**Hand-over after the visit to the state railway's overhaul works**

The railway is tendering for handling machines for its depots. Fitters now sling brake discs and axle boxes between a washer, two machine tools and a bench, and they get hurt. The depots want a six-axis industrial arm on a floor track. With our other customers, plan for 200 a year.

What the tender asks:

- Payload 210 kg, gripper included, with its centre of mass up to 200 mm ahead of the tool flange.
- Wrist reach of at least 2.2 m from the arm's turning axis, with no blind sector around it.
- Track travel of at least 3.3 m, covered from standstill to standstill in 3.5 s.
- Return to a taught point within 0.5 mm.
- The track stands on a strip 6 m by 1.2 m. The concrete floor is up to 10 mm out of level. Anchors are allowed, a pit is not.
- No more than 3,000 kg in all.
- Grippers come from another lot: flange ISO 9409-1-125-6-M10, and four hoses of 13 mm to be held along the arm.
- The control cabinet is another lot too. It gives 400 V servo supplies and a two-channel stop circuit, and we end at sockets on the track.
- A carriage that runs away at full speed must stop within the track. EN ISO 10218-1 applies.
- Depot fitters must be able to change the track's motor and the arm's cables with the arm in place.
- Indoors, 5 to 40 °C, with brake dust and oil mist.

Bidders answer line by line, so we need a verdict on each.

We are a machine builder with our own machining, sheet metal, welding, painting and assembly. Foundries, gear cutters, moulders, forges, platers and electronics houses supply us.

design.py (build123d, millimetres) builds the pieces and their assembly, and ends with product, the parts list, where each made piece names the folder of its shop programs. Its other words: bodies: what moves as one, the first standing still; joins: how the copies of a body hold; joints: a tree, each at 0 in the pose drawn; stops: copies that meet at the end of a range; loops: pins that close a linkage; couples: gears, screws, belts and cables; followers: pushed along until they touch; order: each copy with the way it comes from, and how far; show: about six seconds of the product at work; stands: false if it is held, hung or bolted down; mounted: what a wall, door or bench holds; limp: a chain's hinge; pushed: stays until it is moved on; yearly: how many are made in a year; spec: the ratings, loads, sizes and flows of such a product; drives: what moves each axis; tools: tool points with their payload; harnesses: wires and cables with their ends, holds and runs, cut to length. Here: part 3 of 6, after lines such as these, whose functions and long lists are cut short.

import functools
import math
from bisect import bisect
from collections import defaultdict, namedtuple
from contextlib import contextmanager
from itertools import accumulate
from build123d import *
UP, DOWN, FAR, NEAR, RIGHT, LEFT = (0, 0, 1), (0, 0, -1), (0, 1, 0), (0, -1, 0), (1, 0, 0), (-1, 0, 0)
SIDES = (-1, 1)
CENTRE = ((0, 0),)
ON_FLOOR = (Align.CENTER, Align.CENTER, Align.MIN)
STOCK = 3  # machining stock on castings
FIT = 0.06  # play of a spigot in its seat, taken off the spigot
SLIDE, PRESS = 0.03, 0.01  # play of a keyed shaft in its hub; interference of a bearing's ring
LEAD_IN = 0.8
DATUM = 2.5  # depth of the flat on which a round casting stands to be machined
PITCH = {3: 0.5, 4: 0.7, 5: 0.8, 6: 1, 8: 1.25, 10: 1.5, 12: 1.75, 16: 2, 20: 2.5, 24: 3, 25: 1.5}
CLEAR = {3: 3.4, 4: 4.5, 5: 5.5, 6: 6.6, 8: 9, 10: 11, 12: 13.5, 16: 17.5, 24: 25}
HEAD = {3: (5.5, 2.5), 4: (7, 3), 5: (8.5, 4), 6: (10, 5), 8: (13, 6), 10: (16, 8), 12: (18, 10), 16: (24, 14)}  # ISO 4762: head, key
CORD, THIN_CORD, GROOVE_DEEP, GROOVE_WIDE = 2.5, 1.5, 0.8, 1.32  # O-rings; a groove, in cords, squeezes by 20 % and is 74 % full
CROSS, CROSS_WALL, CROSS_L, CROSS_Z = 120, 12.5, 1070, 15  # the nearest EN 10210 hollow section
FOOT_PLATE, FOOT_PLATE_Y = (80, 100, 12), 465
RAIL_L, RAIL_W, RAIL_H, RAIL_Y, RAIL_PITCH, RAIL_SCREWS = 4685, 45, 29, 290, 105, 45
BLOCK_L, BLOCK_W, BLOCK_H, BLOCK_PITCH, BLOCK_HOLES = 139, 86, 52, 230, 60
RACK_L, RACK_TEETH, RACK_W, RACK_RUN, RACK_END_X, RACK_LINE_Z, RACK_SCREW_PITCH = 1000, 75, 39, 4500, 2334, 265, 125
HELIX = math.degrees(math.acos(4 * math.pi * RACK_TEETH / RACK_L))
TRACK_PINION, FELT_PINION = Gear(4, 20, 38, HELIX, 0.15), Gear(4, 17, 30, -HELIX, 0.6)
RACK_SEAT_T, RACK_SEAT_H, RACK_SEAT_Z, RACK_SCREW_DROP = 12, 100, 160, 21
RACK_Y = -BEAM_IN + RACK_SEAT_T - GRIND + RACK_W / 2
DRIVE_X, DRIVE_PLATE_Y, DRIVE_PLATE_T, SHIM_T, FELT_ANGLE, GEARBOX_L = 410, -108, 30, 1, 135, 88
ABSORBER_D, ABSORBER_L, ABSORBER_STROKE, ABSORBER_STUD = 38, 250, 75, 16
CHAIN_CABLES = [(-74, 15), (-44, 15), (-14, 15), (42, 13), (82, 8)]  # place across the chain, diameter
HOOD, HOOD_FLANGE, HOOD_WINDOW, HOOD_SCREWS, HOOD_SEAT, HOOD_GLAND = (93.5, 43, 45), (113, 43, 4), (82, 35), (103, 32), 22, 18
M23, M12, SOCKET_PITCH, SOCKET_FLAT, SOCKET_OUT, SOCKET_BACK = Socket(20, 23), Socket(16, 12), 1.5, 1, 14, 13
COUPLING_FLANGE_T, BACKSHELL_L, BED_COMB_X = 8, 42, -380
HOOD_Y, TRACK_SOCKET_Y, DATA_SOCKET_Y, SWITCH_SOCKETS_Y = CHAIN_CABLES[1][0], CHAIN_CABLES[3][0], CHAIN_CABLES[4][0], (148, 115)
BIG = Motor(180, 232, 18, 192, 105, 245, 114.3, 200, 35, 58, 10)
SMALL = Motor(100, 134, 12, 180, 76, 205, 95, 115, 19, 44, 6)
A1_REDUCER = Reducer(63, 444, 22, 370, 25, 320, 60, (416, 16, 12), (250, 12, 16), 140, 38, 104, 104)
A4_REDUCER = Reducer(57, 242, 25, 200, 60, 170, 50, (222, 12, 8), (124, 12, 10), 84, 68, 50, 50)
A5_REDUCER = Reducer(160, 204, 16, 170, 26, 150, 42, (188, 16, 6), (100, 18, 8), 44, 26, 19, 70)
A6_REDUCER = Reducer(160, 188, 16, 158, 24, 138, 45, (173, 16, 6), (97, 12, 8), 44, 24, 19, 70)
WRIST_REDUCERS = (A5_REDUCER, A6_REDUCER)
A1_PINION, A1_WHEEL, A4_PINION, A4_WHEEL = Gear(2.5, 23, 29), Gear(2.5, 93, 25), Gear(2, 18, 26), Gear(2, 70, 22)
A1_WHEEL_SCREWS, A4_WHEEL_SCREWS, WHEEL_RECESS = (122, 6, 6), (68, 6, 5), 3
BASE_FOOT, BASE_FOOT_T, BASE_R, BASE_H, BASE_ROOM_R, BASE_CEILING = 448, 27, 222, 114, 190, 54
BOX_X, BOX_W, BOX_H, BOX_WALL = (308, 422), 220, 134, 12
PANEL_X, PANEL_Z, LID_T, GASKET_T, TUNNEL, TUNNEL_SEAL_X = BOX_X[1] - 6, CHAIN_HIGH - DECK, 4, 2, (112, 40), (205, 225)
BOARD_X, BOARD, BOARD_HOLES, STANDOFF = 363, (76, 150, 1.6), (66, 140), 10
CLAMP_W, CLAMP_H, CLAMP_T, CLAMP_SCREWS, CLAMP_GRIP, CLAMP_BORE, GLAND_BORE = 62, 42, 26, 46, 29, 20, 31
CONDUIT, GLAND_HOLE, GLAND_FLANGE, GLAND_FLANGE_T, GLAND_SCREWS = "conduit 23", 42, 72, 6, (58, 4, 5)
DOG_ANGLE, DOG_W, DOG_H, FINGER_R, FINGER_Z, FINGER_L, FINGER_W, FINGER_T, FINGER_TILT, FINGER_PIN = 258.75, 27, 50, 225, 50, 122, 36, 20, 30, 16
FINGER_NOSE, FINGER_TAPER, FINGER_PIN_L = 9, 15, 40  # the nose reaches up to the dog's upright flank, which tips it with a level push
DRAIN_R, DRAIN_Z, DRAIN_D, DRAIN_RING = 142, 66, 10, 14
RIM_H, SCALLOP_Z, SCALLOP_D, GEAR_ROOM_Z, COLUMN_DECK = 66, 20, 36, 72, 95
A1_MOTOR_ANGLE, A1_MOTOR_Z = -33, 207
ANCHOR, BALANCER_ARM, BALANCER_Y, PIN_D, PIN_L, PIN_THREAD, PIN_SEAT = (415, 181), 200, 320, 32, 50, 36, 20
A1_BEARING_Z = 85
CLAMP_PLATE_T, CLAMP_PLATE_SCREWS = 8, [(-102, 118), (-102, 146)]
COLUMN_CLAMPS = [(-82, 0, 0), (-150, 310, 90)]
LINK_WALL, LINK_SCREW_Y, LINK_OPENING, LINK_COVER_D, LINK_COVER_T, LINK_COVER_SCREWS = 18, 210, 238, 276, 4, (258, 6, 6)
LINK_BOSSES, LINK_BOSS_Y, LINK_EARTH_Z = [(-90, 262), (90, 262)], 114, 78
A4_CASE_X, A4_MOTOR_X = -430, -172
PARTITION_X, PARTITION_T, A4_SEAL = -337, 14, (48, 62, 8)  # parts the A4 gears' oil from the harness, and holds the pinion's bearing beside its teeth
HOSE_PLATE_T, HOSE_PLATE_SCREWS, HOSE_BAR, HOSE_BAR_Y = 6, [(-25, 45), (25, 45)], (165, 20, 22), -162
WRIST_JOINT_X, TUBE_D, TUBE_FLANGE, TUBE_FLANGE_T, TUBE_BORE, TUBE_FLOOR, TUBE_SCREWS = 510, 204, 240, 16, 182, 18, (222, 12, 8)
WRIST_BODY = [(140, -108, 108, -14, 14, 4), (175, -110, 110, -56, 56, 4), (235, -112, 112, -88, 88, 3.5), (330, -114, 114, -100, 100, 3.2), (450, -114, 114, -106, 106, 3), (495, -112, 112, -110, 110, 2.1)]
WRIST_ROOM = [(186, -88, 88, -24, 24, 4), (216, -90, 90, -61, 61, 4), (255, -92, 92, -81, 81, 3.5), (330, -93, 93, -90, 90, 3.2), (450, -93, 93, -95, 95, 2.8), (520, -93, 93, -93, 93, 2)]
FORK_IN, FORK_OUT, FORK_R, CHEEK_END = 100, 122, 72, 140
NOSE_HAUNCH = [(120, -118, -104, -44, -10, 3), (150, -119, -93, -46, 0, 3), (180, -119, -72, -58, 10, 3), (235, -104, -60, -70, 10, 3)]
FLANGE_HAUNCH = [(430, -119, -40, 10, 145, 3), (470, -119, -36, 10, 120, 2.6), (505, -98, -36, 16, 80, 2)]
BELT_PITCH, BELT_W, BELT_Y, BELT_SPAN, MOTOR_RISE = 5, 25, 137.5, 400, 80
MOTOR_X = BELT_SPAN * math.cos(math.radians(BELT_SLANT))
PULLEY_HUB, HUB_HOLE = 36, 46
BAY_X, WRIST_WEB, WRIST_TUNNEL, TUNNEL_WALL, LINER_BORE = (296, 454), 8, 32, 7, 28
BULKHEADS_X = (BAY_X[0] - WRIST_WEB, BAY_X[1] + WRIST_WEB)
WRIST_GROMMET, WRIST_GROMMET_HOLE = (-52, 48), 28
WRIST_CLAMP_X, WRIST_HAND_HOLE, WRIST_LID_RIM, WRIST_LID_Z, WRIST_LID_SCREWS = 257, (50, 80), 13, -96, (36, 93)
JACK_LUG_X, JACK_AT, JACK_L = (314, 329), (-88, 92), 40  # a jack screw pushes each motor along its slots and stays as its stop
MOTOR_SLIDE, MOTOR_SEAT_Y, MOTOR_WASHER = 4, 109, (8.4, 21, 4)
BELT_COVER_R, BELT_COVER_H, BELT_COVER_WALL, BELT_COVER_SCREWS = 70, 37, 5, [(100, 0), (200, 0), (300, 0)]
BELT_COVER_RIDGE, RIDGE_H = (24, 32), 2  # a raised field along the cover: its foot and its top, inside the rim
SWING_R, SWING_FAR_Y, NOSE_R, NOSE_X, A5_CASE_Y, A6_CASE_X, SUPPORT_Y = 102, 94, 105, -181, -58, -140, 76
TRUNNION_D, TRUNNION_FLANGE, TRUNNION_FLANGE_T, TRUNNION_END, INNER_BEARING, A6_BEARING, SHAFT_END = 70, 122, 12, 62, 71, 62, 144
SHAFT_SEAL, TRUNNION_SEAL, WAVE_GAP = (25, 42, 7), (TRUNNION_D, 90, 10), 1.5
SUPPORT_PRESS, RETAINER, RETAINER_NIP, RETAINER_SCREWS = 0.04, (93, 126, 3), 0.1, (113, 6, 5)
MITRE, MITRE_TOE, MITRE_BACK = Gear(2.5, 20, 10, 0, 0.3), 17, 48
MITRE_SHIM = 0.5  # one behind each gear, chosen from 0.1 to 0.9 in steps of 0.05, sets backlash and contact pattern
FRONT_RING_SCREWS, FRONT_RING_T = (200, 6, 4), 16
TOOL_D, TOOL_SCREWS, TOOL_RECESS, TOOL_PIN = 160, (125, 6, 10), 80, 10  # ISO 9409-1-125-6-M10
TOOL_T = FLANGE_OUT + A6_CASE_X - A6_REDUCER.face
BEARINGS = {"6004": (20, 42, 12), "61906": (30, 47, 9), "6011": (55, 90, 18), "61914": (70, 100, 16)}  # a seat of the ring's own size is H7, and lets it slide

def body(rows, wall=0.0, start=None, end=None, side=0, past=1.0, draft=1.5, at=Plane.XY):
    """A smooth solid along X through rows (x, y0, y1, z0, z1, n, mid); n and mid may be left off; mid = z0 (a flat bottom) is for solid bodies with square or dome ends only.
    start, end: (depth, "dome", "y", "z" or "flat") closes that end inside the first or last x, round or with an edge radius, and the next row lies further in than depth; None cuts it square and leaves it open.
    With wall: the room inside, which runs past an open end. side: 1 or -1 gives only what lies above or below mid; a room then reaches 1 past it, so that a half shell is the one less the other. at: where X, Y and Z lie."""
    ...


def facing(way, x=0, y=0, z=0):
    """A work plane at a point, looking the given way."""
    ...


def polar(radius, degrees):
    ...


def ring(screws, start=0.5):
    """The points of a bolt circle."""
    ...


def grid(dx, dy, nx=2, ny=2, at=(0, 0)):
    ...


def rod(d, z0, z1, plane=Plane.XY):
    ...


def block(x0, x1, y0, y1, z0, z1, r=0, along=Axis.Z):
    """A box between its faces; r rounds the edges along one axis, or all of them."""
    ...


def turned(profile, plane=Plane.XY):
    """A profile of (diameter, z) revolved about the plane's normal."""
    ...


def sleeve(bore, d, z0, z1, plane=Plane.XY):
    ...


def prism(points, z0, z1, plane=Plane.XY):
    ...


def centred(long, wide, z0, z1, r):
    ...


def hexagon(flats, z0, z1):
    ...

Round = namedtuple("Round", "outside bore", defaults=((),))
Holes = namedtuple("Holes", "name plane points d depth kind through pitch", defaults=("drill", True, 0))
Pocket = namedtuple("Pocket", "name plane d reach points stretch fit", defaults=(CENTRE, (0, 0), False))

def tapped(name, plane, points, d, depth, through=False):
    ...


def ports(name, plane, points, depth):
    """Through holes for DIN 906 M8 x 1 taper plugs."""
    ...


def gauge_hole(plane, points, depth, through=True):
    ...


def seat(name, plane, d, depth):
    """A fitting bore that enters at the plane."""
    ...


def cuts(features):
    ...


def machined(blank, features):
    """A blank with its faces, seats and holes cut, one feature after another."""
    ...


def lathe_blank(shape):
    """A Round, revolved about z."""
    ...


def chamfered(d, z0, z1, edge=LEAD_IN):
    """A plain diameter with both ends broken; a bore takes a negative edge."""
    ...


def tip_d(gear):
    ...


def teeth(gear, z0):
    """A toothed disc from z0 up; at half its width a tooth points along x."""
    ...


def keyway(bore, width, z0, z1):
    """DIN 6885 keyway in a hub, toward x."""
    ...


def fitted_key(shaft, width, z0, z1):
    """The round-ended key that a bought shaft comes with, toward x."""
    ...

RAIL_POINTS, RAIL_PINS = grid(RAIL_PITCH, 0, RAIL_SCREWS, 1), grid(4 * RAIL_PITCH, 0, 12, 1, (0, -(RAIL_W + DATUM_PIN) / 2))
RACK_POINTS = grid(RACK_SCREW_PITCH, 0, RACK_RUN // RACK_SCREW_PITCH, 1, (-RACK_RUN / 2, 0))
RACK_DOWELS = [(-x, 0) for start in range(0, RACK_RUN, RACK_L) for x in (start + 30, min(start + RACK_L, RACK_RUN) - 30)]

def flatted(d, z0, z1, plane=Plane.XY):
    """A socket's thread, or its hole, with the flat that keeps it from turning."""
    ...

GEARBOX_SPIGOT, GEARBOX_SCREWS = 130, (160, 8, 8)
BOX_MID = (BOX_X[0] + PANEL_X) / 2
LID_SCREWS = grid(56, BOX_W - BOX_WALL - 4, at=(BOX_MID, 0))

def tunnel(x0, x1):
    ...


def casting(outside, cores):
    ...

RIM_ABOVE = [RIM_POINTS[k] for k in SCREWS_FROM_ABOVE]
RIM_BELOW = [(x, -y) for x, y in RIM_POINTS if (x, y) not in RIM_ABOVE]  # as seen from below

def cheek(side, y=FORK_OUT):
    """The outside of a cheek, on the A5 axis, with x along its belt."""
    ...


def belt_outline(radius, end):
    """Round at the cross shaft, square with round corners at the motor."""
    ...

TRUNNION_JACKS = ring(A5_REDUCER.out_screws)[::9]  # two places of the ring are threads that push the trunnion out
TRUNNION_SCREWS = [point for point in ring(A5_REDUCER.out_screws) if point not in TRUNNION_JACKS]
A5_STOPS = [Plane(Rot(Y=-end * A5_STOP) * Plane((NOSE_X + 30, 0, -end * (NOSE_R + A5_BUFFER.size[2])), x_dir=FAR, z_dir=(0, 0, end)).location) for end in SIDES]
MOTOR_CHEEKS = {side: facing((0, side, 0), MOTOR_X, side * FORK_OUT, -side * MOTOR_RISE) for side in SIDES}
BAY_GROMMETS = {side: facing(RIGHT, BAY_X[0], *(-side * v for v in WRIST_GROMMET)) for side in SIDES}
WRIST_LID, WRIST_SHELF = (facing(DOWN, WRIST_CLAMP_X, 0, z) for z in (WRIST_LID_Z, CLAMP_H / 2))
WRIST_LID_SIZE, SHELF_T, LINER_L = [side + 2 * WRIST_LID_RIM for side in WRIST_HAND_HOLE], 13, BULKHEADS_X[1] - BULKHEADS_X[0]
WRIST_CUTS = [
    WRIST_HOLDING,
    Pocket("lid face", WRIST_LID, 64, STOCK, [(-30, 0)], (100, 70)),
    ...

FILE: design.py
for side, outside in MOTOR_CHEEKS.items():
    WRIST_CUTS += [
        Pocket("cheek face", cheek(side), 200, STOCK, [(BELT_SPAN / 2, 0)], (BELT_SPAN, 0)),
        Pocket("trunnion recess", cheek(side, FORK_OUT - TRUNNION_FLANGE_T), TRUNNION_FLANGE + 1, TRUNNION_FLANGE_T),
        seat("trunnion bore", cheek(side, FORK_OUT - TRUNNION_FLANGE_T), TRUNNION_D, 11),
        Pocket("motor face", facing((0, -side, 0), MOTOR_X, side * FORK_IN, -side * (MOTOR_RISE + 50)), 64, STOCK, stretch=(57, 149)),
        Pocket("spigot slot", facing((0, -side, 0), MOTOR_X, side * (FORK_IN + 3.5), -side * MOTOR_RISE), SMALL.spigot + 0.5, 3.5, stretch=(MOTOR_SLIDE, 0)),  # the motor slides to tighten its belt
        Pocket("washer slots", outside.offset(MOTOR_SEAT_Y - FORK_OUT), MOTOR_WASHER[1] + 1, FORK_OUT - MOTOR_SEAT_Y, ring((SMALL.pcd, 4)), (MOTOR_SLIDE, 0)),
        Pocket("screw slots", outside.offset(FORK_IN - FORK_OUT - 1), 8.5, MOTOR_SEAT_Y - FORK_IN + 1, ring((SMALL.pcd, 4)), (MOTOR_SLIDE, 0)),
        tapped("cover screws", cheek(side), BELT_COVER_SCREWS, 6, 13),
    ]


def jack_lug():
    y, z = JACK_AT
    return block(*JACK_LUG_X, y - 14, y + 9, z - 16, z + 9, 4, Axis.X)


def haunches(rows):
    near = body(rows, draft=0)
    return [near, Rot(X=180) * near]


def lid_pad():
    return WRIST_LID * centred(*WRIST_LID_SIZE, -22, STOCK, 12)


@functools.cache
def wrist_body():
    with BuildPart() as housing:
        add(body(WRIST_BODY, draft=0))
        add(rod(TUBE_FLANGE, WRIST_JOINT_X - 26, WRIST_JOINT_X + STOCK, facing(RIGHT)))
        for side in SIDES:
            extrude(cheek(side, FORK_IN - STOCK) * belt_outline(FORK_R, CHEEK_END), amount=FORK_OUT - FORK_IN + 2 * STOCK, dir=(0, side, 0))
        add(haunches(NOSE_HAUNCH) + haunches(FLANGE_HAUNCH))
        add([jack_lug(), Rot(X=180) * jack_lug(), lid_pad()])
    return housing.part


@functools.cache
def wrist_cores():
    with BuildPart() as room:
        add(body(WRIST_ROOM, draft=0))
        add([block(x, x + WRIST_WEB, -120, 120, -120, 120) for x in (BULKHEADS_X[0], BAY_X[1])], mode=Mode.SUBTRACT)
        add(block(*BAY_X, -120, 120, -WRIST_WEB, WRIST_WEB), mode=Mode.SUBTRACT)  # web between the motors
        add(rod(WRIST_TUNNEL + 2 * TUNNEL_WALL, *BAY_X, facing(RIGHT)), mode=Mode.SUBTRACT)
        add(WRIST_SHELF * block(-CLAMP_T / 2, BAY_X[0] - WRIST_CLAMP_X - 2, -CLAMP_W / 2, CLAMP_W / 2, -SHELF_T, 0, 5), mode=Mode.SUBTRACT)
        add(lid_pad(), mode=Mode.SUBTRACT)
        add(WRIST_LID * centred(*WRIST_HAND_HOLE, -40, 90, 10))  # reaches the clamp and the grommets
        add(rod(WRIST_TUNNEL - 2 * STOCK, *BULKHEADS_X, facing(RIGHT)))  # the harness twists in it, on the A4 axis
        add([rod(WRIST_GROMMET_HOLE, -WRIST_WEB, 0, plane) for plane in BAY_GROMMETS.values()])
    bay = block(*BAY_X, STOCK - FORK_IN, 160, MOTOR_RISE - 58, 200, 24, Axis.Y) + rod(HUB_HOLE, 0, 160, facing(NEAR, MOTOR_X, 0, MOTOR_RISE)) - jack_lug()
    low, high = (A5_STOPS[0].from_local_coords((0, along)) for along in (46, -90))
    sweep = block(80, high.X + 1, -FORK_IN - 2.5, FORK_IN + 2.5, -140, 140) - prism([(low.X, -low.Z), (high.X, -high.Z), (high.X + 20, 0), (high.X, high.Z), (low.X, low.Z)], -200, 200, facing(NEAR))
    return [room.part, bay, Rot(X=180) * bay, sweep - haunches(NOSE_HAUNCH)]


def make_wrist_housing():
    return machined(casting(wrist_body(), wrist_cores()), WRIST_CUTS)


# The liner goes in from the forearm's side up to its collar, and its bead snaps out beyond the front bulkhead.
LINER_D, LINER_BEAD = WRIST_TUNNEL - 0.1, WRIST_TUNNEL + 0.6
LINER = Round([(LINER_D + 4, -3), (LINER_D + 4, 0), (LINER_D, 0), (LINER_D, LINER_L + 0.2), (LINER_BEAD, LINER_L + 0.8), (LINER_BEAD, LINER_L + 1.5), (LINER_D - 0.6, LINER_L + 4)],
              chamfered(LINER_BORE, -3, LINER_L + 4, -1))


def make_tunnel_liner():
    return machined(lathe_blank(LINER), [])


BELT_COVER_CUTS = [
    Pocket("rim", facing(DOWN, BELT_SPAN / 2), 180, STOCK, stretch=(BELT_SPAN, 0)),
    Holes("screw holes", facing(DOWN), BELT_COVER_SCREWS, CLEAR[6], BELT_COVER_H),
    Pocket("counterbores", facing(UP, z=BELT_COVER_H - 7), 12, 7 + RIDGE_H, BELT_COVER_SCREWS),
]


def belt_cover_shape(*levels):
    """A loft through the cover's outline; levels as (z, how far inside the rim)."""
    with BuildPart() as shape:
        loft([Pos(Z=z) * belt_outline(BELT_COVER_R - less, 2 * (BELT_COVER_R - less) - 4) for z, less in levels], ruled=True)
    return shape.part


def belt_cover_body():
    ridge = belt_cover_shape(*zip((BELT_COVER_H, BELT_COVER_H + RIDGE_H), BELT_COVER_RIDGE))
    return belt_cover_shape((-STOCK, 0), (BELT_COVER_H - 8, 1.5), (BELT_COVER_H - 2.5, 4), (BELT_COVER_H, 9)) + ridge


def belt_cover_cores():
    wall = BELT_COVER_WALL
    with BuildPart() as room:
        add(belt_cover_shape((-25, wall + 1), (-STOCK, wall), (BELT_COVER_H - 9, wall + 1.5), (BELT_COVER_H - wall, wall + 5)))
        add(belt_cover_shape(*[(BELT_COVER_H - wall + up, less + 1) for up, less in zip((0, RIDGE_H), BELT_COVER_RIDGE)]))
        with Locations([(x, y, -STOCK) for x, y in BELT_COVER_SCREWS]):
            Cone(6.5, 11, BELT_COVER_H + RIDGE_H, align=ON_FLOOR, mode=Mode.SUBTRACT)
    return [room.part]


def make_belt_cover():
    return machined(casting(belt_cover_body(), belt_cover_cores()), BELT_COVER_CUTS)


# ---------------------------------------------------------------- Swing body

A5_CASE, A6_CASE, NOSE = cheek(-1, -A5_CASE_Y), facing(LEFT, A6_CASE_X), facing(LEFT, NOSE_X)
RETAINER_SEAT = facing(FAR, y=SUPPORT_Y + BEARINGS["61914"][2] - RETAINER_NIP)
SWING_HOLDING = ports("holding holes", facing(FAR, y=SWING_FAR_Y), [polar(72, a) for a in (0, 110, 250)], SWING_FAR_Y - 68)
SWING_PORTS = ports("oil ports", facing(RIGHT, SWING_R), grid(0, 72, 1, at=(30, 0)), 42)
SWING_WAYS = Holes("oil ways", facing(LEFT, -100), grid(0, 72, 1, at=(-30, 0)), 8, 52)
SWING_CUTS = [
    SWING_HOLDING,
    SWING_PORTS,
    SWING_WAYS,
    Pocket("A5 case face", A5_CASE, 2 * SWING_R + 2, STOCK),
    seat("A5 case seat", A5_CASE, A5_REDUCER.pilot, 12),
    tapped("A5 case screws", A5_CASE, ring(A5_REDUCER.case_screws), 6, 16),
    Pocket("retainer recess", RETAINER_SEAT, RETAINER[1] + 1, SWING_FAR_Y - RETAINER_SEAT.origin.Y),
    seat("support bearing seat", RETAINER_SEAT, BEARINGS["61914"][1] - SUPPORT_PRESS, RETAINER_SEAT.origin.Y - SUPPORT_Y),
    tapped("retainer screws", RETAINER_SEAT, ring(RETAINER_SCREWS), 5, 11),
    seat("seal seat", facing(FAR, y=SUPPORT_Y), TRUNNION_SEAL[1], TRUNNION_SEAL[2] + 1),
    Pocket("nose face", NOSE, 2 * NOSE_R + 10, STOCK),
    Pocket("A6 case face", A6_CASE, A6_REDUCER.flange + 2, A6_CASE_X - NOSE_X),
    seat("A6 case seat", A6_CASE, A6_REDUCER.pilot, 12),
    seat("shaft bearing seat", facing(LEFT, -80), BEARINGS["6004"][1] - PRESS, 80 - A6_BEARING),
    tapped("A6 case screws", A6_CASE, ring(A6_REDUCER.case_screws), 6, 16),
    tapped("front ring screws", NOSE, ring(FRONT_RING_SCREWS), 4, 11),
    gauge_hole(facing(UP, 0, 40, SWING_R), CENTRE, 8, False),
    gauge_hole(facing(UP, A6_CASE_X + 4, 0, NOSE_R), CENTRE, 8, False),  # its mate is the tool flange's pin hole
]


@functools.cache
def swing_body():
    with BuildPart() as swing:
        barrel = rod(2 * SWING_R, A5_CASE_Y - STOCK, SWING_FAR_Y, facing(FAR))
        add(barrel.fillet(14, barrel.edges().filter_by(GeomType.CIRCLE).sort_by(Axis.Y)[-1:]))
        add(turned([(0, 20), (166, 20), (184, 85), (197, 122), (2 * NOSE_R, 135), (2 * NOSE_R, STOCK - NOSE_X), (0, STOCK - NOSE_X)], facing(LEFT)))
        split(bisect_by=facing(LEFT, SWING_R - DATUM))
    return swing.part


def swing_cores():
    room, face = A5_REDUCER.pilot - 2 * STOCK, A5_CASE_Y - STOCK
    gears = turned([(0, -120), (2 * SWING_R + 8, -120), (2 * SWING_R + 4, face), (room, face), (room, 68), (116, 68), (106, 62), (84, 62), (84, SUPPORT_Y + STOCK), (92, SUPPORT_Y + STOCK), (92, 120), (0, 120)], facing(FAR))
    wall = block(-100, -56, -30, 80, -90, 90)  # holds the A6 shaft's bearing
    room, cup, floor = A6_REDUCER.pilot - 2 * STOCK, A6_REDUCER.flange - 4, STOCK - A6_CASE_X
    nose = turned([(0, 40), (35, 40), (35, 80), (62, 80), (66, 100), (106, 100), (112, 108), (room, 114), (room, floor), (cup, floor), (cup, 220), (0, 220)], facing(LEFT))
    return [gears - wall, nose]


def make_swing_body():
    return machined(casting(swing_body(), swing_cores()), SWING_CUTS)


def make_bearing_retainer():
    bore, d, thick = RETAINER
    with BuildPart() as retainer:
        with BuildSketch():
            Circle(d / 2)
            Circle(bore / 2, mode=Mode.SUBTRACT)
            with Locations(ring(RETAINER_SCREWS)):
                Circle(CLEAR[5] / 2, mode=Mode.SUBTRACT)
        extrude(amount=thick)
    return retainer.part


# ---------------------------------------------------------------- Gears and shafts

SPLINES, GEARBOX_SHAFT, SPLINE_D, SPLINE_W = 8, 36, 42, 7  # ISO 14, 8 x 36 x 42, centred on the ground bore
TRACK_PINION_BLANK = Round([(tip_d(TRACK_PINION), 0), (tip_d(TRACK_PINION), TRACK_PINION.width)], chamfered(GEARBOX_SHAFT, 0, TRACK_PINION.width, -LEAD_IN))


def spline_outline(play=0.0):
    inner, outer, half = GEARBOX_SHAFT / 2 - 1, SPLINE_D / 2 - 10 * play, (SPLINE_W - play) / 2
    tooth = [Vector(inner, -half), Vector(outer, -half), Vector(outer, half), Vector(inner, half)]
    return [tuple(point.rotate(Axis.Z, 360 * k / SPLINES))[:2] for k in range(SPLINES) for point in tooth]


def make_track_pinion():
    with BuildPart() as pinion:
        add(teeth(TRACK_PINION._replace(backlash=0.3), 0))  # its crowned teeth are drawn as thin as they are at their ends
        add(lathe_blank(Round(TRACK_PINION_BLANK.bore)), mode=Mode.SUBTRACT)
        add(prism(spline_outline(), 0, TRACK_PINION.width), mode=Mode.SUBTRACT)
    return pinion.part


# Both motor pinions are drawn in their motor's frame.
A1_PINION_END = A1_MOTOR_Z - A1_REDUCER.hub_back + WHEEL_RECESS + 2
A1_PINION_AT = A1_PINION_END - A1_PINION.width
A1_JOURNAL, A1_COLLAR, SET_SCREW_Z = BEARINGS["6011"][0] + PRESS, A1_MOTOR_Z - A1_BEARING_Z, 32
A1_PINION_BLANK = Round([(52, 8), (54, 9), (54, A1_COLLAR - 21), (A1_JOURNAL, A1_COLLAR - 19), (A1_JOURNAL, A1_COLLAR), (61, A1_COLLAR), (61, A1_COLLAR + 3), (48, A1_COLLAR + 17), (48, A1_PINION_AT),
                         (tip_d(A1_PINION), A1_PINION_AT), (tip_d(A1_PINION), A1_PINION_END)], [(BIG.shaft + 2, 8), (BIG.shaft, 9), (BIG.shaft, 70), (0, 70)])


def keyway_end(motor):
    return motor.shaft_l + 2


def pinion_cuts(motor, d, screw):
    """The set screw, and the cross hole into which the slotting tool runs out."""
    wall = (d - motor.shaft) / 2 + 1.5
    return [tapped("set screw", facing(LEFT, -d / 2, 0, SET_SCREW_Z), CENTRE, screw, wall, True), Holes("run-out", facing(RIGHT, d / 2, 0, keyway_end(motor)), CENTRE, motor.key + 1, wall)]


A1_PINION_CUTS = pinion_cuts(BIG, 55, 8)
A4_PINION_END = A4_MOTOR_X - A4_CASE_X - A4_REDUCER.hub_back + WHEEL_RECESS + 1
A4_PINION_AT = A4_PINION_END - A4_PINION.width
A4_JOURNAL, A4_SHANK, A4_COLLAR, A4_COLLAR_D = BEARINGS["61906"][0] + PRESS, 29.6, A4_PINION_AT - 4, 35  # the hob cuts through the bearing's collar
A4_BEARING = A4_COLLAR - BEARINGS["61906"][2]
A4_PINION_BLANK = Round([(28, 16), (A4_SHANK, 17), (A4_SHANK, A4_BEARING - 2), (A4_JOURNAL, A4_BEARING - 1), (A4_JOURNAL, A4_COLLAR), (A4_COLLAR_D, A4_COLLAR), (A4_COLLAR_D, A4_PINION_AT),
                         (tip_d(A4_PINION), A4_PINION_AT), (tip_d(A4_PINION), A4_PINION_END)], [(SMALL.shaft + 1.6, 16), (SMALL.shaft, 16.8), (SMALL.shaft, 52), (0, 52)])
A4_HOBBED = A4_PINION._replace(width=A4_PINION_END - A4_COLLAR)
A4_PINION_CUTS = pinion_cuts(SMALL, 31, 5)


def motor_pinion(blank, gear, at, motor, holes):
    with BuildPart() as pinion:
        add(lathe_blank(Round(blank.outside[:-2])))
        add(teeth(gear, at))
        add(turned([(0, blank.bore[0][1]), *blank.bore]), mode=Mode.SUBTRACT)
        add(keyway(motor.shaft, motor.key, 0, keyway_end(motor)), mode=Mode.SUBTRACT)
        add(cuts(holes), mode=Mode.SUBTRACT)
    return pinion.part


def make_a1_pinion():
    return motor_pinion(A1_PINION_BLANK, A1_PINION, A1_PINION_AT, BIG, A1_PINION_CUTS)


def make_a4_pinion_shaft():
    with BuildPart() as pinion:
        add(motor_pinion(Round(A4_PINION_BLANK.outside[:-2], A4_PINION_BLANK.bore), A4_HOBBED, A4_COLLAR, SMALL, A4_PINION_CUTS))
        add(sleeve(A4_COLLAR_D, tip_d(A4_PINION) + 1, A4_COLLAR, A4_PINION_AT), mode=Mode.SUBTRACT)
    return pinion.part


def wheel_blank(gear, reducer):
    """A wheel is centred by a recess on the reducer's input hub, whose end is z = 0."""
    top = gear.width - WHEEL_RECESS
    return Round([(tip_d(gear), -WHEEL_RECESS), (tip_d(gear), top)],
                 [(reducer.hub + 1, -WHEEL_RECESS), (reducer.hub, 0.5 - WHEEL_RECESS), (reducer.hub, 0), (reducer.bore, 0), (reducer.bore, top - 7), (reducer.hub - 3, top - 7), (reducer.hub - 3, top)])


def wheel_cuts(gear, screws):
    web = gear.width - WHEEL_RECESS - 7
    return [Holes("hub screws", facing(UP, z=web), ring(screws), CLEAR[screws[2]], web)]


def wheel(gear, reducer, screws):
    with BuildPart() as disc:
        add(teeth(gear, -WHEEL_RECESS))
        add(lathe_blank(Round(wheel_blank(gear, reducer).bore)), mode=Mode.SUBTRACT)
        add(cuts(wheel_cuts(gear, screws)), mode=Mode.SUBTRACT)
    return disc.part


def make_a1_wheel():
    return wheel(A1_WHEEL, A1_REDUCER, A1_WHEEL_SCREWS)


def make_a4_wheel():
    return wheel(A4_WHEEL, A4_REDUCER, A4_WHEEL_SCREWS)


def cable_tube(flange, thick, d, bore, length, cord):
    """Its flange lies under a reducer's output; an O-ring in the flange's step seals it and keeps it from turning."""
    step, floor = flange - 2 * GROOVE_WIDE * cord, -GROOVE_DEEP * cord
    return Round([(flange - FIT, -thick), (flange - FIT, floor), (step, floor), (step, 0), (d, 0), (d, length - 3), (d - 2, length)], chamfered(bore, -thick, length, -cord))

A1_TUBE_L, A4_TUBE_L = A1_REDUCER.face + COLUMN_DECK - 3, A4_REDUCER.face + PARTITION_X + PARTITION_T - A4_CASE_X
A1_TUBE, A4_TUBE = cable_tube(124, 5, 100, 90, A1_TUBE_L, CORD), cable_tube(60, 3, A4_SEAL[0], 40, A4_TUBE_L, THIN_CORD)


def make_a1_cable_tube():
    return machined(lathe_blank(A1_TUBE), [])


def make_a4_cable_tube():
    return machined(lathe_blank(A4_TUBE), [])


# The wrist's shafts and trunnions are drawn with z = 0 at the wrist centre.
SEAT_Y, SHAFT_START, OUTER_BEARING = FORK_OUT - TRUNNION_FLANGE_T, 26, FORK_OUT - BEARINGS["6004"][2]
JOURNAL, SHAFT_SEAT, TRUNNION_SHANK, SPRING_SEAT = BEARINGS["6004"][0] + PRESS, BEARINGS["6004"][1], TRUNNION_D - 0.02, OUTER_BEARING - WAVE_GAP
TRUNNION = Round([(TRUNNION_D - 2, TRUNNION_END), (TRUNNION_SHANK, TRUNNION_END + 2), (TRUNNION_SHANK, SEAT_Y), (TRUNNION_FLANGE, SEAT_Y), (TRUNNION_FLANGE, FORK_OUT - 1), (TRUNNION_FLANGE - 2, FORK_OUT)],
                 [(43, TRUNNION_END), (SHAFT_SEAT, TRUNNION_END + 0.5), (SHAFT_SEAT, INNER_BEARING + 12), (36, INNER_BEARING + 12), (36, SPRING_SEAT), (SHAFT_SEAT, SPRING_SEAT), (SHAFT_SEAT, FORK_OUT - 0.5), (43, FORK_OUT)])
TRUNNION_CUTS = [Holes("screw holes", facing(UP, z=FORK_OUT), TRUNNION_SCREWS, CLEAR[8], TRUNNION_FLANGE_T),
                 Pocket("counterbores", facing(UP, z=FORK_OUT - 8), 14, 8, TRUNNION_SCREWS),
                 tapped("jacking threads", facing(UP, z=FORK_OUT), TRUNNION_JACKS, 8, TRUNNION_FLANGE_T, True)]
A6_SHAFT_END, A6_HUB_X = -A6_CASE_X, -A6_CASE_X - A6_REDUCER.hub_back


def shaft_blank(collar, shoulder, journal, end):
    start, d = collar - (MITRE_BACK - SHAFT_START), SHAFT_SEAL[0]
    return Round([(18, start), (19, start + 0.5), (19, collar), (d - 1.5, collar), (d, collar + 1.5), (d, shoulder), (JOURNAL, shoulder), (JOURNAL, journal - 1), (19, journal), (19, end - 0.5), (18, end)])


def shaft_keys(shaft):
    return [shaft.outside[0][1] + 11, shaft.outside[-1][1] - 11]


def shaft_cuts(shaft):
    slots = [Pocket("keyway", Plane((6, 0, z), x_dir=UP, z_dir=RIGHT), 6, 3.6, stretch=(10, 0)) for z in shaft_keys(shaft)]
    return slots + [tapped("end screw", facing(way, z=shaft.outside[end][1]), CENTRE, 6, 13) for way, end in ((DOWN, 0), (UP, -1))]


A5_SHAFT = shaft_blank(1.5 - A5_CASE_Y, INNER_BEARING, FORK_OUT, SHAFT_END)
CROSS_SHAFT = shaft_blank(MITRE_BACK + MITRE_SHIM, INNER_BEARING, FORK_OUT, SHAFT_END)
A6_SHAFT = shaft_blank(MITRE_BACK + MITRE_SHIM, A6_BEARING, A6_HUB_X - 1, A6_SHAFT_END)
# One spacer takes the A6 mitre gear's thrust, with a shim that takes up its end play; the other leads a pulley's clamping force past the balls of a trunnion's bearings.
SPACER, BEARING_SPACER = (Round(chamfered(26, start + 12, end, 0.4), chamfered(20.25, start + 12, end, -0.4)) for start, end in ((A6_BEARING + MITRE_SHIM, A6_HUB_X), (INNER_BEARING, OUTER_BEARING)))


def make_trunnion():
    return machined(lathe_blank(TRUNNION), TRUNNION_CUTS)


def make_a5_shaft():
    return machined(lathe_blank(A5_SHAFT), shaft_cuts(A5_SHAFT))


def make_cross_shaft():
    return machined(lathe_blank(CROSS_SHAFT), shaft_cuts(CROSS_SHAFT))


def make_a6_shaft():
    return machined(lathe_blank(A6_SHAFT), shaft_cuts(A6_SHAFT))


def make_spacer():
    return machined(lathe_blank(SPACER), [])


def make_bearing_spacer():
    return machined(lathe_blank(BEARING_SPACER), [])


# ---------------------------------------------------------------- Tool flange and front ring; z = 0 on the A6 output and on the nose

TOOL_FLANGE = Round(chamfered(TOOL_D, -3, TOOL_T, 1), [(A6_REDUCER.out + 1, -3), (A6_REDUCER.out, -2.5), (A6_REDUCER.out, 0), (50, 0), (50, TOOL_T - 8), (TOOL_RECESS, TOOL_T - 8),
                                                      (TOOL_RECESS, TOOL_T - 0.5), (TOOL_RECESS + 1, TOOL_T)])
TOOL_FACE = facing(UP, z=TOOL_T)
TOOL_CUTS = [
    Holes("output screws", TOOL_FACE, ring(A6_REDUCER.out_screws), CLEAR[8], TOOL_T),
    Pocket("counterbores", TOOL_FACE.offset(-9), 14, 9, ring(A6_REDUCER.out_screws)),
    tapped("tool screws", TOOL_FACE, ring(TOOL_SCREWS, 0), 10, TOOL_T, True),
    Holes("tool pin", TOOL_FACE, [(0, TOOL_SCREWS[0] / 2)], TOOL_PIN, TOOL_T, "ream"),
]
FRONT_RING = Round([(2 * NOSE_R, 0), (2 * NOSE_R, FRONT_RING_T - 1), (2 * NOSE_R - 2, FRONT_RING_T)], [(175, 0), (174, 0.5), (174, 12), (TOOL_D + 2, 12), (TOOL_D + 2, FRONT_RING_T)])
FRONT_RING_CUTS = [Holes("screw holes", facing(UP, z=FRONT_RING_T), ring(FRONT_RING_SCREWS), CLEAR[4], FRONT_RING_T)]


def make_tool_flange():
    return machined(lathe_blank(TOOL_FLANGE), TOOL_CUTS)


def make_front_ring():
    return machined(lathe_blank(FRONT_RING), FRONT_RING_CUTS)


# ---------------------------------------------------------------- Sheet pieces of the arm, and its board

def lid_plate(thick, rim=0):
    long, wide = PANEL_X - BOX_X[0] - 4, BOX_W - 4
    with BuildPart() as lid:
        with BuildSketch():
            with Locations((BOX_MID, 0)):
                RectangleRounded(long, wide, 8)
                if rim:
                    RectangleRounded(long - 2 * rim, wide - 2 * rim, 8, mode=Mode.SUBTRACT)
            with Locations(LID_SCREWS):
                Circle(CLEAR[5] / 2, mode=Mode.SUBTRACT)
        extrude(amount=thick)
    return lid.part


def make_box_lid():
    return lid_plate(LID_T)


def make_lid_gasket():
    return lid_plate(GASKET_T, BOX_WALL)


LINK_COVER_CUTS = [tapped("gland screws", facing(UP, z=LINK_COVER_T), ring(GLAND_SCREWS)[:2], 5, LINK_COVER_T, True)]


def link_cover_blank():
    with BuildPart() as cover:
        with BuildSketch():
            Circle(LINK_COVER_D / 2)
            Circle(GLAND_HOLE / 2, mode=Mode.SUBTRACT)
            with Locations(ring(LINK_COVER_SCREWS)):
                Circle(CLEAR[6] / 2, mode=Mode.SUBTRACT)
            split(bisect_by=facing(FAR, y=0.1))
        extrude(amount=LINK_COVER_T)
    return cover.part


def make_link_cover():  # one half; two close round the laid harness, on sealant
    return machined(link_cover_blank(), LINK_COVER_CUTS)


CLAMP_PLATE_CUTS = [tapped("clamp screws", facing(UP, z=CLAMP_PLATE_T), [(x + dx, y + dy) for x, y, turn in COLUMN_CLAMPS for dx, dy in (polar(CLAMP_SCREWS / 2, turn + 90 * side) for side in SIDES)], 6, CLAMP_PLATE_T, True)]


def clamp_plate_blank():
    with BuildPart() as plate:
        with BuildSketch() as outline:
            Polygon((-62, -34), (-62, 165), (-116, 215), (-116, 326), (-184, 326), (-184, 200), (-126, 140), (-126, -34), align=None)
            fillet(outline.vertices(), 8)
            with Locations(CLAMP_PLATE_SCREWS):
                Circle(CLEAR[8] / 2, mode=Mode.SUBTRACT)
        extrude(amount=CLAMP_PLATE_T)
    return plate.part


def make_clamp_plate():
    return machined(clamp_plate_blank(), CLAMP_PLATE_CUTS)


def wrist_lid_plate(thick, opening=None):
    with BuildPart() as lid:
        with BuildSketch():
            RectangleRounded(*WRIST_LID_SIZE, 12)
            if opening:
                RectangleRounded(*opening, 10, mode=Mode.SUBTRACT)
            with Locations(grid(*WRIST_LID_SCREWS)):
                Circle(CLEAR[5] / 2, mode=Mode.SUBTRACT)
        extrude(amount=thick)
    return lid.part


def make_wrist_lid():
    return wrist_lid_plate(LID_T)


def make_wrist_lid_gasket():
    return wrist_lid_plate(GASKET_T, WRIST_HAND_HOLE)


HOSE_BAR_SCREWS = grid(146, 0, ny=1)


def make_hose_plate():
    with BuildPart() as plate:
        with BuildSketch() as outline:
            Polygon((-84, HOSE_BAR_Y - 12), (84, HOSE_BAR_Y - 12), (84, -40), (42, 20), (42, 60), (-42, 60), (-42, 20), (-84, -40), align=None)
            fillet(outline.vertices(), 6)
            with Locations(HOSE_PLATE_SCREWS):
                Circle(CLEAR[8] / 2, mode=Mode.SUBTRACT)
            with Locations([(x, HOSE_BAR_Y) for x, _ in HOSE_BAR_SCREWS]):
                Circle(CLEAR[6] / 2, mode=Mode.SUBTRACT)
        extrude(amount=HOSE_PLATE_T)
    return plate.part


LINK_HOSE_PLATE_T, LINK_HOSE_BAR_RISE = 4, 24  # the bar stands above the link's bosses, so that its screws' heads clear them


def make_link_hose_plate():
    """It lies on the link's two bosses at z = 0, with y up the link."""
    with BuildPart() as plate:
        with BuildSketch():
            with Locations((0, LINK_HOSE_BAR_RISE / 2)):
                RectangleRounded(206, LINK_HOSE_BAR_RISE + 24, 6)
            with Locations([(x, 0) for x, _ in LINK_BOSSES] + [(x, LINK_HOSE_BAR_RISE) for x, _ in HOSE_BAR_SCREWS]):
                Circle(CLEAR[6] / 2, mode=Mode.SUBTRACT)
        extrude(amount=LINK_HOSE_PLATE_T)
    return plate.part


BOARD_PLUGS = {"J1": (24, -62), "J2": (24, -26), "J3": (24, 10), "J4": (24, 46), "J5": (-12, 60)}
RESOLVER_PLUGS, DATA_NETS = {"J1": ("A1", "A2"), "J2": ("A3", "A4"), "J3": ("A5", "A6"), "J4": ("track",)}, ["+24V", "GND", "RS485_A", "RS485_B"]


def resolver_pairs(axis):
    """The nets of a resolver's three twisted pairs, each with its screen."""
    return [(f"{pair}_P", f"{pair}_N", "SCREEN") for pair in ("EXC", f"SIN_{axis.upper()}", f"COS_{axis.upper()}")]


def make_resolver_board():
    with BuildPart() as board:
        with BuildSketch():
            Rectangle(*BOARD[:2])
            with Locations(grid(*BOARD_HOLES)):
                Circle(1.6, mode=Mode.SUBTRACT)
        extrude(amount=BOARD[2])
    return board.part


# ---------------------------------------------------------------- Bought parts


def built(solids, less=()):
    with BuildPart() as part:
        for solid in solids:
            add(solid)
        for solid in less:
            add(solid, mode=Mode.SUBTRACT)
    return part.part


def thread(d, start, end, male=False, pitch=None):
    return {"male": male, "d": d, "pitch": pitch or PITCH[d], "from": list(start), "to": list(end)}


def threads(features):
    """The tapped holes among the features, as the product lists them."""
    return [thread(f.d, f.plane.from_local_coords((x, y, 0)), f.plane.from_local_coords((x, y, -f.depth))) for f in features if isinstance(f, Holes) and f.kind == "tap" for x, y in f.points]


def make_cap_screw(d, length):
    head, key = HEAD[d]
    return built([turned([(0, -length), (d, -length), (d, 0), (head, 0), (head, 0.9 * d), (head - 0.2 * d, d), (0, d)])], [hexagon(key, 0.45 * d, d)])


def make_button_screw(d, length):
    head, high = 1.75 * d, 0.55 * d
    return built([turned([(0, -length), (d, -length), (d, 0), (head, 0), (head, 0.15 * high), (0.85 * head, 0.6 * high), (0.55 * head, high), (0, high)])], [hexagon(2 * d / 3, 0.3 * high, high)])


def make_set_screw(d, length):
    return built([rod(d, -length, 0)], [hexagon(d / 2, -min(length / 2, d), 0)])


def make_blanking_plug():
    return built([turned([(0, -12), (16, -12), (16, 0), (24, 0), (24, 3), (22, 4), (0, 4)])], [hexagon(8, -3, 4)])


def make_hex_bolt(d, length):
    return built([rod(d, -length, 0), hexagon(1.5 * d, 0, 0.625 * d)])


def make_o_ring(bore, cord):
    return built([Solid.make_torus((bore + cord) / 2, cord / 2)])


def make_nut(d, flats, high):
    return built([hexagon(flats, 0, high)], [rod(d, 0, high)])


def make_lock_nut(d, flats, high):
    return built([hexagon(flats, 0, high - 1.5), rod(flats - 1, high - 1.5, high)], [rod(d, 0, high)])


def make_ring(bore, d, high):
    return built([sleeve(bore, d, 0, high)])


def make_dowel(d, length):
    return built([lathe_blank(Round(chamfered(d, 0, length)))])


PULL_THREAD = [tapped("puller's thread", facing(UP, z=40), CENTRE, 6, 12)]


def make_pull_dowel():
    """m6 in H7, so that a puller draws it; it stands upright in a blind hole."""
    return machined(make_dowel(12 + PRESS, 40), PULL_THREAD)


def make_key():
    return built([block(6, 12, -3, 3, -8, 8, 2.99, Axis.X)])


def make_bearing_ring(name, outer):
    bore, d, wide = BEARINGS[name]
    split = bore + (d - bore) * 0.32
    return make_ring(split + 0.1, d, wide) if outer else make_ring(bore, split, wide)


def make_seal(bore, d, high):
    return built([sleeve(bore, d, 0, high)], [sleeve(bore + 2.5, d - 2.5, 2, high)])


def make_sealing_cap():
    return built([rod(A6_REDUCER.hollow, 0, 10)], [rod(A6_REDUCER.hollow - 5, 0, 8)])


def make_pivot_bolt():
    end = -PIN_L - PIN_THREAD
    return built([turned([(0, end), (24, end), (24, -PIN_L), (PIN_D - SLIDE, -PIN_L), (PIN_D - SLIDE, 0), (45, 0), (45, 17), (43, 18), (0, 18)])], [hexagon(17, 7, 18)])


def make_finger_screw():
    end = -FINGER_PIN_L - 18
    return built([turned([(0, end), (12, end), (12, -FINGER_PIN_L), (FINGER_PIN - SLIDE, -FINGER_PIN_L), (FINGER_PIN - SLIDE, 0), (24, 0), (24, 10), (22, 11), (0, 11)])], [hexagon(8, 5, 11)])


def make_wave_washer():
    """Three waves, drawn a tenth into the faces that it presses."""
    def across(angle):
        z = (WAVE_GAP - 0.3) * (1 + math.cos(math.radians(3 * angle))) / 2 - 0.1
        return Wire.make_polygon([(*polar(d / 2, angle), z + up) for d, up in ((35, 0), (41.6, 0), (41.6, 0.5), (35, 0.5))])

    return built([Solid.make_loft([across(start + 10 * k) for k in range(19)], ruled=True) for start in (0, 180)])


def make_block_buffer(buffer):
    (long, wide, high), d = buffer.size, buffer.thread
    top = facing(UP, z=high)
    return machined(centred(long, wide, 0, high, 4), [Holes("screws", top, buffer.screws, CLEAR[d], high), Holes("heads", top, buffer.screws, HEAD[d][0] + 1, high - buffer.grip)])


def make_tunnel_seal():
    return built([tunnel(*TUNNEL_SEAL_X)], [rod(CLAMP_BORE + 1, *TUNNEL_SEAL_X, facing(RIGHT, z=BASE_CEILING - CLAMP_H / 2))])


FOOT_Z = CROSS_Z + CROSS_WALL + FOOT_PLATE[2]
ANCHOR_TOP = FOOT_Z + 40


def make_anchor():  # its nut pulls against 170 mm bonded into the floor, which are left out
    return built([rod(20, 0, ANCHOR_TOP)])


def make_shock_absorber():  # drawn in one, with its rod out
    head = ABSORBER_L - 12
    return built([rod(12, -ABSORBER_STUD, 0), lathe_blank(Round(chamfered(ABSORBER_D, 0, head - ABSORBER_STROKE))), rod(14, 0, head), lathe_blank(Round(chamfered(ABSORBER_D, head, ABSORBER_L)))])


def make_buffer(d, length, stud, stud_l):
    return built([turned([(0, 0), (d, 0), (d, length - 4), (d - 8, length), (0, length)]), rod(stud, -stud_l, 0)])


def rail_bar(length, play=0.0):
    half, waist = RAIL_W / 2 + play, RAIL_W / 2 - 5 + play
    side = [(half, -play), (half, 10), (waist, 15), (waist, 18), (half, 23), (half, RAIL_H - 2), (half - 2, RAIL_H + play)]
    return prism(side + [(-y, z) for y, z in side[::-1]], -length / 2, length / 2, facing(RIGHT))


def make_rail():
    top = facing(UP, z=RAIL_H)
    return machined(rail_bar(RAIL_L), [Holes("screws", top, RAIL_POINTS, 14, RAIL_H), Holes("heads", top, RAIL_POINTS, 20, 17)])


BLOCK_CUTS = [tapped("screws", facing(UP, z=BLOCK_H), grid(BLOCK_HOLES, BLOCK_HOLES), 10, 19, True)]


def make_guide_block():
    half = BLOCK_W / 2
    return built([block(-50, 50, -half, half, 6, BLOCK_H, 2, Axis.X), block(-BLOCK_L / 2, BLOCK_L / 2, 2 - half, half - 2, 7, BLOCK_H - 2, 3, Axis.X)], [rail_bar(BLOCK_L, 0.05), *cuts(BLOCK_CUTS)])


def make_rack():  # the five butted lengths are drawn as one
    """Its pitch line lies on z = 0, and it ends in the middle of a gap."""
    pitch, m, slant = RACK_L / RACK_TEETH, TRACK_PINION.module, math.tan(math.radians(HELIX))
    lean = math.tan(math.radians(20)) / math.cos(math.radians(HELIX))
    gap = [(-pitch / 4 - m * lean, m), (1.25 * m * lean - pitch / 4, -1.25 * m), (pitch / 4 - 1.25 * m * lean, -1.25 * m), (pitch / 4 + m * lean, m)]
    top = [(x + k * pitch, z) for k in range(-RACK_RUN * RACK_TEETH // RACK_L - 2, 3) for x, z in gap]
    points = [*top, (top[-1][0], m - RACK_W), (top[0][0], m - RACK_W)]
    outline = Face(Wire.make_polygon([(x + slant * RACK_W / 2, -RACK_W / 2, z) for x, z in points]))
    side = facing(FAR, 0, RACK_W / 2, -RACK_SCREW_DROP)
    with BuildPart() as rack:
        add(Solid.extrude(outline, (-slant * RACK_W, RACK_W, 0)))
        Box(RACK_RUN, 2 * RACK_W, 4 * RACK_W, align=(Align.MAX, Align.CENTER, Align.CENTER), mode=Mode.INTERSECT)
    return machined(rack.part, [Holes("screws", side, RACK_POINTS, 11, RACK_W), Holes("heads", side, RACK_POINTS, 17, 10), Holes("dowels", side, RACK_DOWELS, 8, RACK_W)])


def octagon(frame, across, z0, z1):
    """A square with its corners cut off to a width across the diagonal."""
    half, cut = frame / 2, across / math.sqrt(2) - frame / 2
    return prism([(half, -cut), (half, cut), (cut, half), (-cut, half), (-half, cut), (-half, -cut), (-cut, -half), (cut, -half)], z0, z1)


def motor_flange(motor, z0, z1):
    half = motor.frame / 2
    return block(-half, half, -half, half, z0, z1) & rod(motor.corner, z0, z1)


def motor_inside(motor):
    """Diameters of the room, the rotor, the journals and the bearings; the heights of the stack, the brake and the two bearings."""
    return motor.frame - 18, 0.6 * motor.frame, motor.shaft + 6, 0.45 * motor.frame, (70 - motor.body, -36), (20 - motor.body, 50 - motor.body), (-16, 2 - motor.body)


def motor_holes(motor, screwed):
    points = ring((motor.pcd, 4))
    return [tapped("screws", facing(UP), points, 8, motor.flange, True) if screwed else Holes("screws", facing(UP), points, CLEAR[12 if motor is BIG else 8], motor.flange)]


def make_motor_housing(motor, screwed=False):
    room, _, journal, bearing, _, _, seats = motor_inside(motor)
    across, back = motor.pcd - (21 if motor is BIG else 15), -motor.body
    shoulder = back - (motor.length - motor.body) / 4
    solids = [motor_flange(motor, -motor.flange, 0), rod(motor.spigot - SLIDE, 0, 3), octagon(motor.frame - 5, across - 5, back + 55, -motor.flange),
              octagon(motor.frame, across, -motor.flange - 16, -motor.flange), octagon(motor.frame, across, back, back + 85),
              turned([(0, back), (across - 12, back), (motor.cap + 12, shoulder), (motor.cap, shoulder), (motor.cap - 3, 5 - motor.length), (motor.cap - 13, -motor.length), (0, -motor.length)])]
    rooms = [rod(room, back + 16, -16), rod(journal + 1, back - 10, 3), rod(motor.cap - 16, 4 - motor.length, back - 4), *[rod(bearing, z, z + 14) for z in seats]]
    return built(solids, rooms + cuts(motor_holes(motor, screwed)))


def make_motor_stator(motor):
    room, rotor, _, _, (z0, z1), _, _ = motor_inside(motor)
    return built([sleeve(rotor + 1.6, room, z0, z1), sleeve(rotor + 8, room - 8, z0 - 16, z1 + 16)])


def make_motor_rotor(motor):
    _, rotor, journal, _, stack, _, seats = motor_inside(motor)
    key = fitted_key(motor.shaft, motor.key, 22, motor.shaft_l - 2)
    return built([rod(journal, 8 - motor.length, 4), rod(journal + 6, seats[1] + 14.05, seats[0] - 0.05), rod(rotor, *stack), rod(motor.shaft - SLIDE, 4, motor.shaft_l), key], cuts(shaft_end(motor.shaft_l)))


def shaft_end(z, d=6):
    return [tapped("end screw", facing(UP, z=z), CENTRE, d, 2.5 * d, True)]


def make_motor_brake(motor):
    room, _, journal, _, _, (z0, z1), _ = motor_inside(motor)
    return built([sleeve(journal + 6.4, room, z0, z1 - 10), sleeve(journal + 6.4, room - 14, z1 - 10, z1)])


def make_motor_bearing(motor):
    _, _, journal, bearing, *_ = motor_inside(motor)
    return make_ring(journal + 0.06, bearing, 14)


def make_resolver(motor):
    return built([sleeve(motor.shaft + 7, motor.cap - 16, -motor.body - 16, -motor.body - 4)])


def socket_sizes(motor):
    """An angled socket's shell, the height of its axis, and how far its mouth stands out."""
    return (26, 22, 26) if motor is BIG else (18, 16, 18)


def make_angled_socket(motor):
    d, high, mouth = socket_sizes(motor)
    axis = facing(RIGHT, z=high)
    return built([rod(d + 1, 0, 4), block(-d / 2, d / 2, -d / 2, d / 2, 4, high + d / 2, 4, None), rod(d - 3, 0, mouth, axis)], [rod(d - 7, mouth - 1, mouth, axis)])


def make_panel_socket(socket, keys=(0,)):
    """keys: the angles of the ribs in its mouth, which admit only the plug of the same coding."""
    mouth = rod(socket.shell - 4, SOCKET_OUT - 1, SOCKET_OUT) - [rod(1.6, 0, SOCKET_OUT, facing(UP, *polar(socket.shell / 2 - 2, angle))) for angle in keys]
    return built([flatted(socket.thread, -SOCKET_BACK, 0), rod(socket.thread + 5, 0, 2), rod(socket.shell, 2, SOCKET_OUT)], [mouth])


def make_backshell(socket):
    """It is the socket's nut, shuts its back, and ends in a gland that grips the cable and its screen."""
    d, nut = socket.thread + 4, BACKSHELL_L - 14
    solids = [hexagon(d, 0, 8), rod(d - 1, 8, nut), hexagon(d, nut, nut + 9), turned([(0, nut + 9), (d - 1, nut + 9), (d - 7, BACKSHELL_L), (0, BACKSHELL_L)])]
    return built(solids, [rod(socket.thread, 0, nut)])


def hood_flange():
    *size, thick = HOOD_FLANGE
    return machined(centred(*size, 0, thick, 4), [Holes("screws", facing(UP, z=thick), grid(*HOOD_SCREWS), CLEAR[4], thick)])


def contact_frame():
    return centred(HOOD_WINDOW[0] - 2, HOOD_WINDOW[1] - 2, -SOCKET_BACK, 0, 3)


def latch_pins(d, long, z):
    """The hood's pins, over which the socket's levers latch."""
    return [rod(d, -long / 2, long / 2, facing(FAR, side * 22, 0, z + 6)) for side in SIDES]


def make_motor_socket():
    long, wide, _ = HOOD
    levers = [Pos(Y=side * (wide / 2 + 1)) * centred(long - 30, 2, 6, HOOD_SEAT + 12, 0) - latch_pins(6.1, 2 * wide, HOOD_SEAT) for side in SIDES]
    return built([hood_flange(), contact_frame(), centred(long, wide, 0, HOOD_SEAT, 5), *levers])


def hood():
    long, wide, high = HOOD
    glands = [Pos(y - HOOD_Y, 0, high) * turned([(0, 0), (28, 0), (28, HOOD_GLAND - 4), (d + 5, HOOD_GLAND), (0, HOOD_GLAND)]) for y, d in CHAIN_CABLES[:3]]
    return [centred(long, wide, 0, high, 5), *glands]


def make_motor_plug():
    return built([*hood(), *latch_pins(6, HOOD[1] + 1.2, 0)])


COUPLING_CUTS = [tapped("screws", facing(DOWN), grid(*HOOD_SCREWS), 4, COUPLING_FLANGE_T, True)]


def make_motor_coupling():
    """It shuts the back of the bed's motor socket."""
    return built([*hood(), centred(*HOOD_FLANGE[:2], 0, COUPLING_FLANGE_T, 4)], [centred(*HOOD_WINDOW, 0, HOOD[2] - 4, 3), *cuts(COUPLING_CUTS)])


PILOT_RING_Z, HOLLOW_RING_Z = -5, 14


def reducer_inside(r):
    """Diameters of the carrier's waist and of the bearings' seats; the carrier's back; the bearings' width and heights."""
    back, wide = 2 - r.back, round(r.pilot / 18)
    return r.out - 12, r.pilot - 12, back, wide, (back + 5, r.face - 20 - wide)


def case_holes(r):
    if r is not A1_REDUCER:
        return [Holes("screws", facing(UP, z=r.thick), ring(r.case_screws), CLEAR[r.case_screws[2]], r.thick)]
    top = facing(UP, z=r.thick)
    return [tapped("screws from above", facing(DOWN), RIM_ABOVE, 12, r.thick, True), Holes("screws from below", top, RIM_BELOW, CLEAR[12], r.thick), Holes("heads", top, RIM_BELOW, 20, 12)]


def output_holes(r):
    return [tapped("screws", facing(UP, z=r.face), TRUNNION_SCREWS if r is A5_REDUCER else ring(r.out_screws), r.out_screws[2], 1.5 * r.out_screws[2] + 6, True)]


def make_reducer_case(r):
    waist, race, _, wide, (low, high) = reducer_inside(r)
    nose, rear = r.face - 8, [(r.pilot - 8, -r.back), (r.pilot - 8, -10)] * (r.back > 10)
    floor, (z0, z1) = r.pilot - 2 * GROOVE_DEEP * CORD, (PILOT_RING_Z + side * GROOVE_WIDE * CORD / 2 for side in SIDES)
    groove = [(r.pilot - FIT, z0), (floor, z0), (floor, z1), (r.pilot - FIT, z1)]
    outside = [*rear, (r.pilot - 2, -10), (r.pilot - FIT, -9), *groove, (r.pilot - FIT, 0), *chamfered(r.flange, 0, r.thick), (r.pilot, r.thick), (r.pilot, nose)]
    lid = [(race, 1.5 - r.back), (r.hub + 0.5, 1.5 - r.back), (r.hub + 0.5, -r.back)] if r in WRIST_REDUCERS else [(race, -r.back)]
    return machined(turned([*outside, (race, nose), (race, high), (waist + 1, high), (waist + 1, low + wide), (race, low + wide), *lid]), case_holes(r))


def make_reducer_carrier(r):
    waist, _, back, wide, (low, high) = reducer_inside(r)
    out = r.out - FIT
    outside = [(out, back), (out, low - 0.05), (waist, low - 0.05), (waist, high + wide + 0.05), (out, high + wide + 0.05), (out, r.face - 1), (out - 2, r.face)]
    inside = [(r.hollow, r.face), (r.hollow, input_end(r) + 0.05), (r.hub + 8.1, input_end(r) + 0.05), (r.hub + 8.1, input_end(r) - 8.05), (r.hub + 0.1, input_end(r) - 8.05), (r.hub + 0.1, back)]
    if r in WRIST_REDUCERS:
        inside[1:2] = [(r.hollow, 3.5), (r.bore + 9, 3.5), (r.bore + 9, input_end(r) + 0.05)]
    if r is A5_REDUCER:
        floor, (z0, z1) = r.hollow + 2 * GROOVE_DEEP * CORD, (HOLLOW_RING_Z + side * GROOVE_WIDE * CORD / 2 for side in SIDES)
        inside[1:1] = [(r.hollow, z1), (floor, z1), (floor, z0), (r.hollow, z0)]
    drain, lowest = [], high + wide + 2.8
    if r is A1_REDUCER:
        drain = [rod(DRAIN_D, lowest - 9, r.face, facing(UP, -DRAIN_R)), block(-r.out / 2, -DRAIN_R, -10, 10, lowest - 9, lowest, 2, Axis.X)]
    return machined(built([turned(outside + inside)], drain), output_holes(r))


def input_end(r):
    return 1 if r in WRIST_REDUCERS else 26


def hub_holes(r):
    screws = A1_WHEEL_SCREWS if r is A1_REDUCER else A4_WHEEL_SCREWS
    return [tapped("wheel screws", facing(DOWN, z=-r.hub_back), ring(screws), screws[2], 16, True)]


def make_reducer_input(r):
    end, keyed = input_end(r), r.bore < 40
    hub = turned([(r.bore, -r.hub_back), (r.hub - FIT, -r.hub_back), (r.hub - FIT, end - 8), (r.hub + 8, end - 8), (r.hub + 8, end), (r.bore, end)])
    return built([hub], [keyway(r.bore, 10 if r.bore > 20 else 6, -r.hub_back, end)] if keyed else cuts(hub_holes(r)))


def make_reducer_bearing(r):
    waist, race, _, wide, _ = reducer_inside(r)
    return make_ring(waist + 0.1, race, wide)


def make_reducer_seal(r):
    """A lip seal with its open side to the oil, drawn a few tenths into the carrier."""
    return built([facing(DOWN, z=r.face - 9) * make_seal(r.out - 0.7, reducer_inside(r)[1], 8)])


# The gearbox bears on the drive plate at z = 0; its shaft points up.
PINION_AT = DRIVE_PLATE_Y - RACK_Y - TRACK_PINION.width / 2
GEARBOX_END = PINION_AT + TRACK_PINION.width - 0.5
GEARBOX_CUTS = [tapped("plate screws", facing(UP), ring(GEARBOX_SCREWS), 8, 15, True), tapped("motor screws", facing(DOWN, z=-GEARBOX_L), ring((BIG.pcd, 4)), 12, 20, True)]
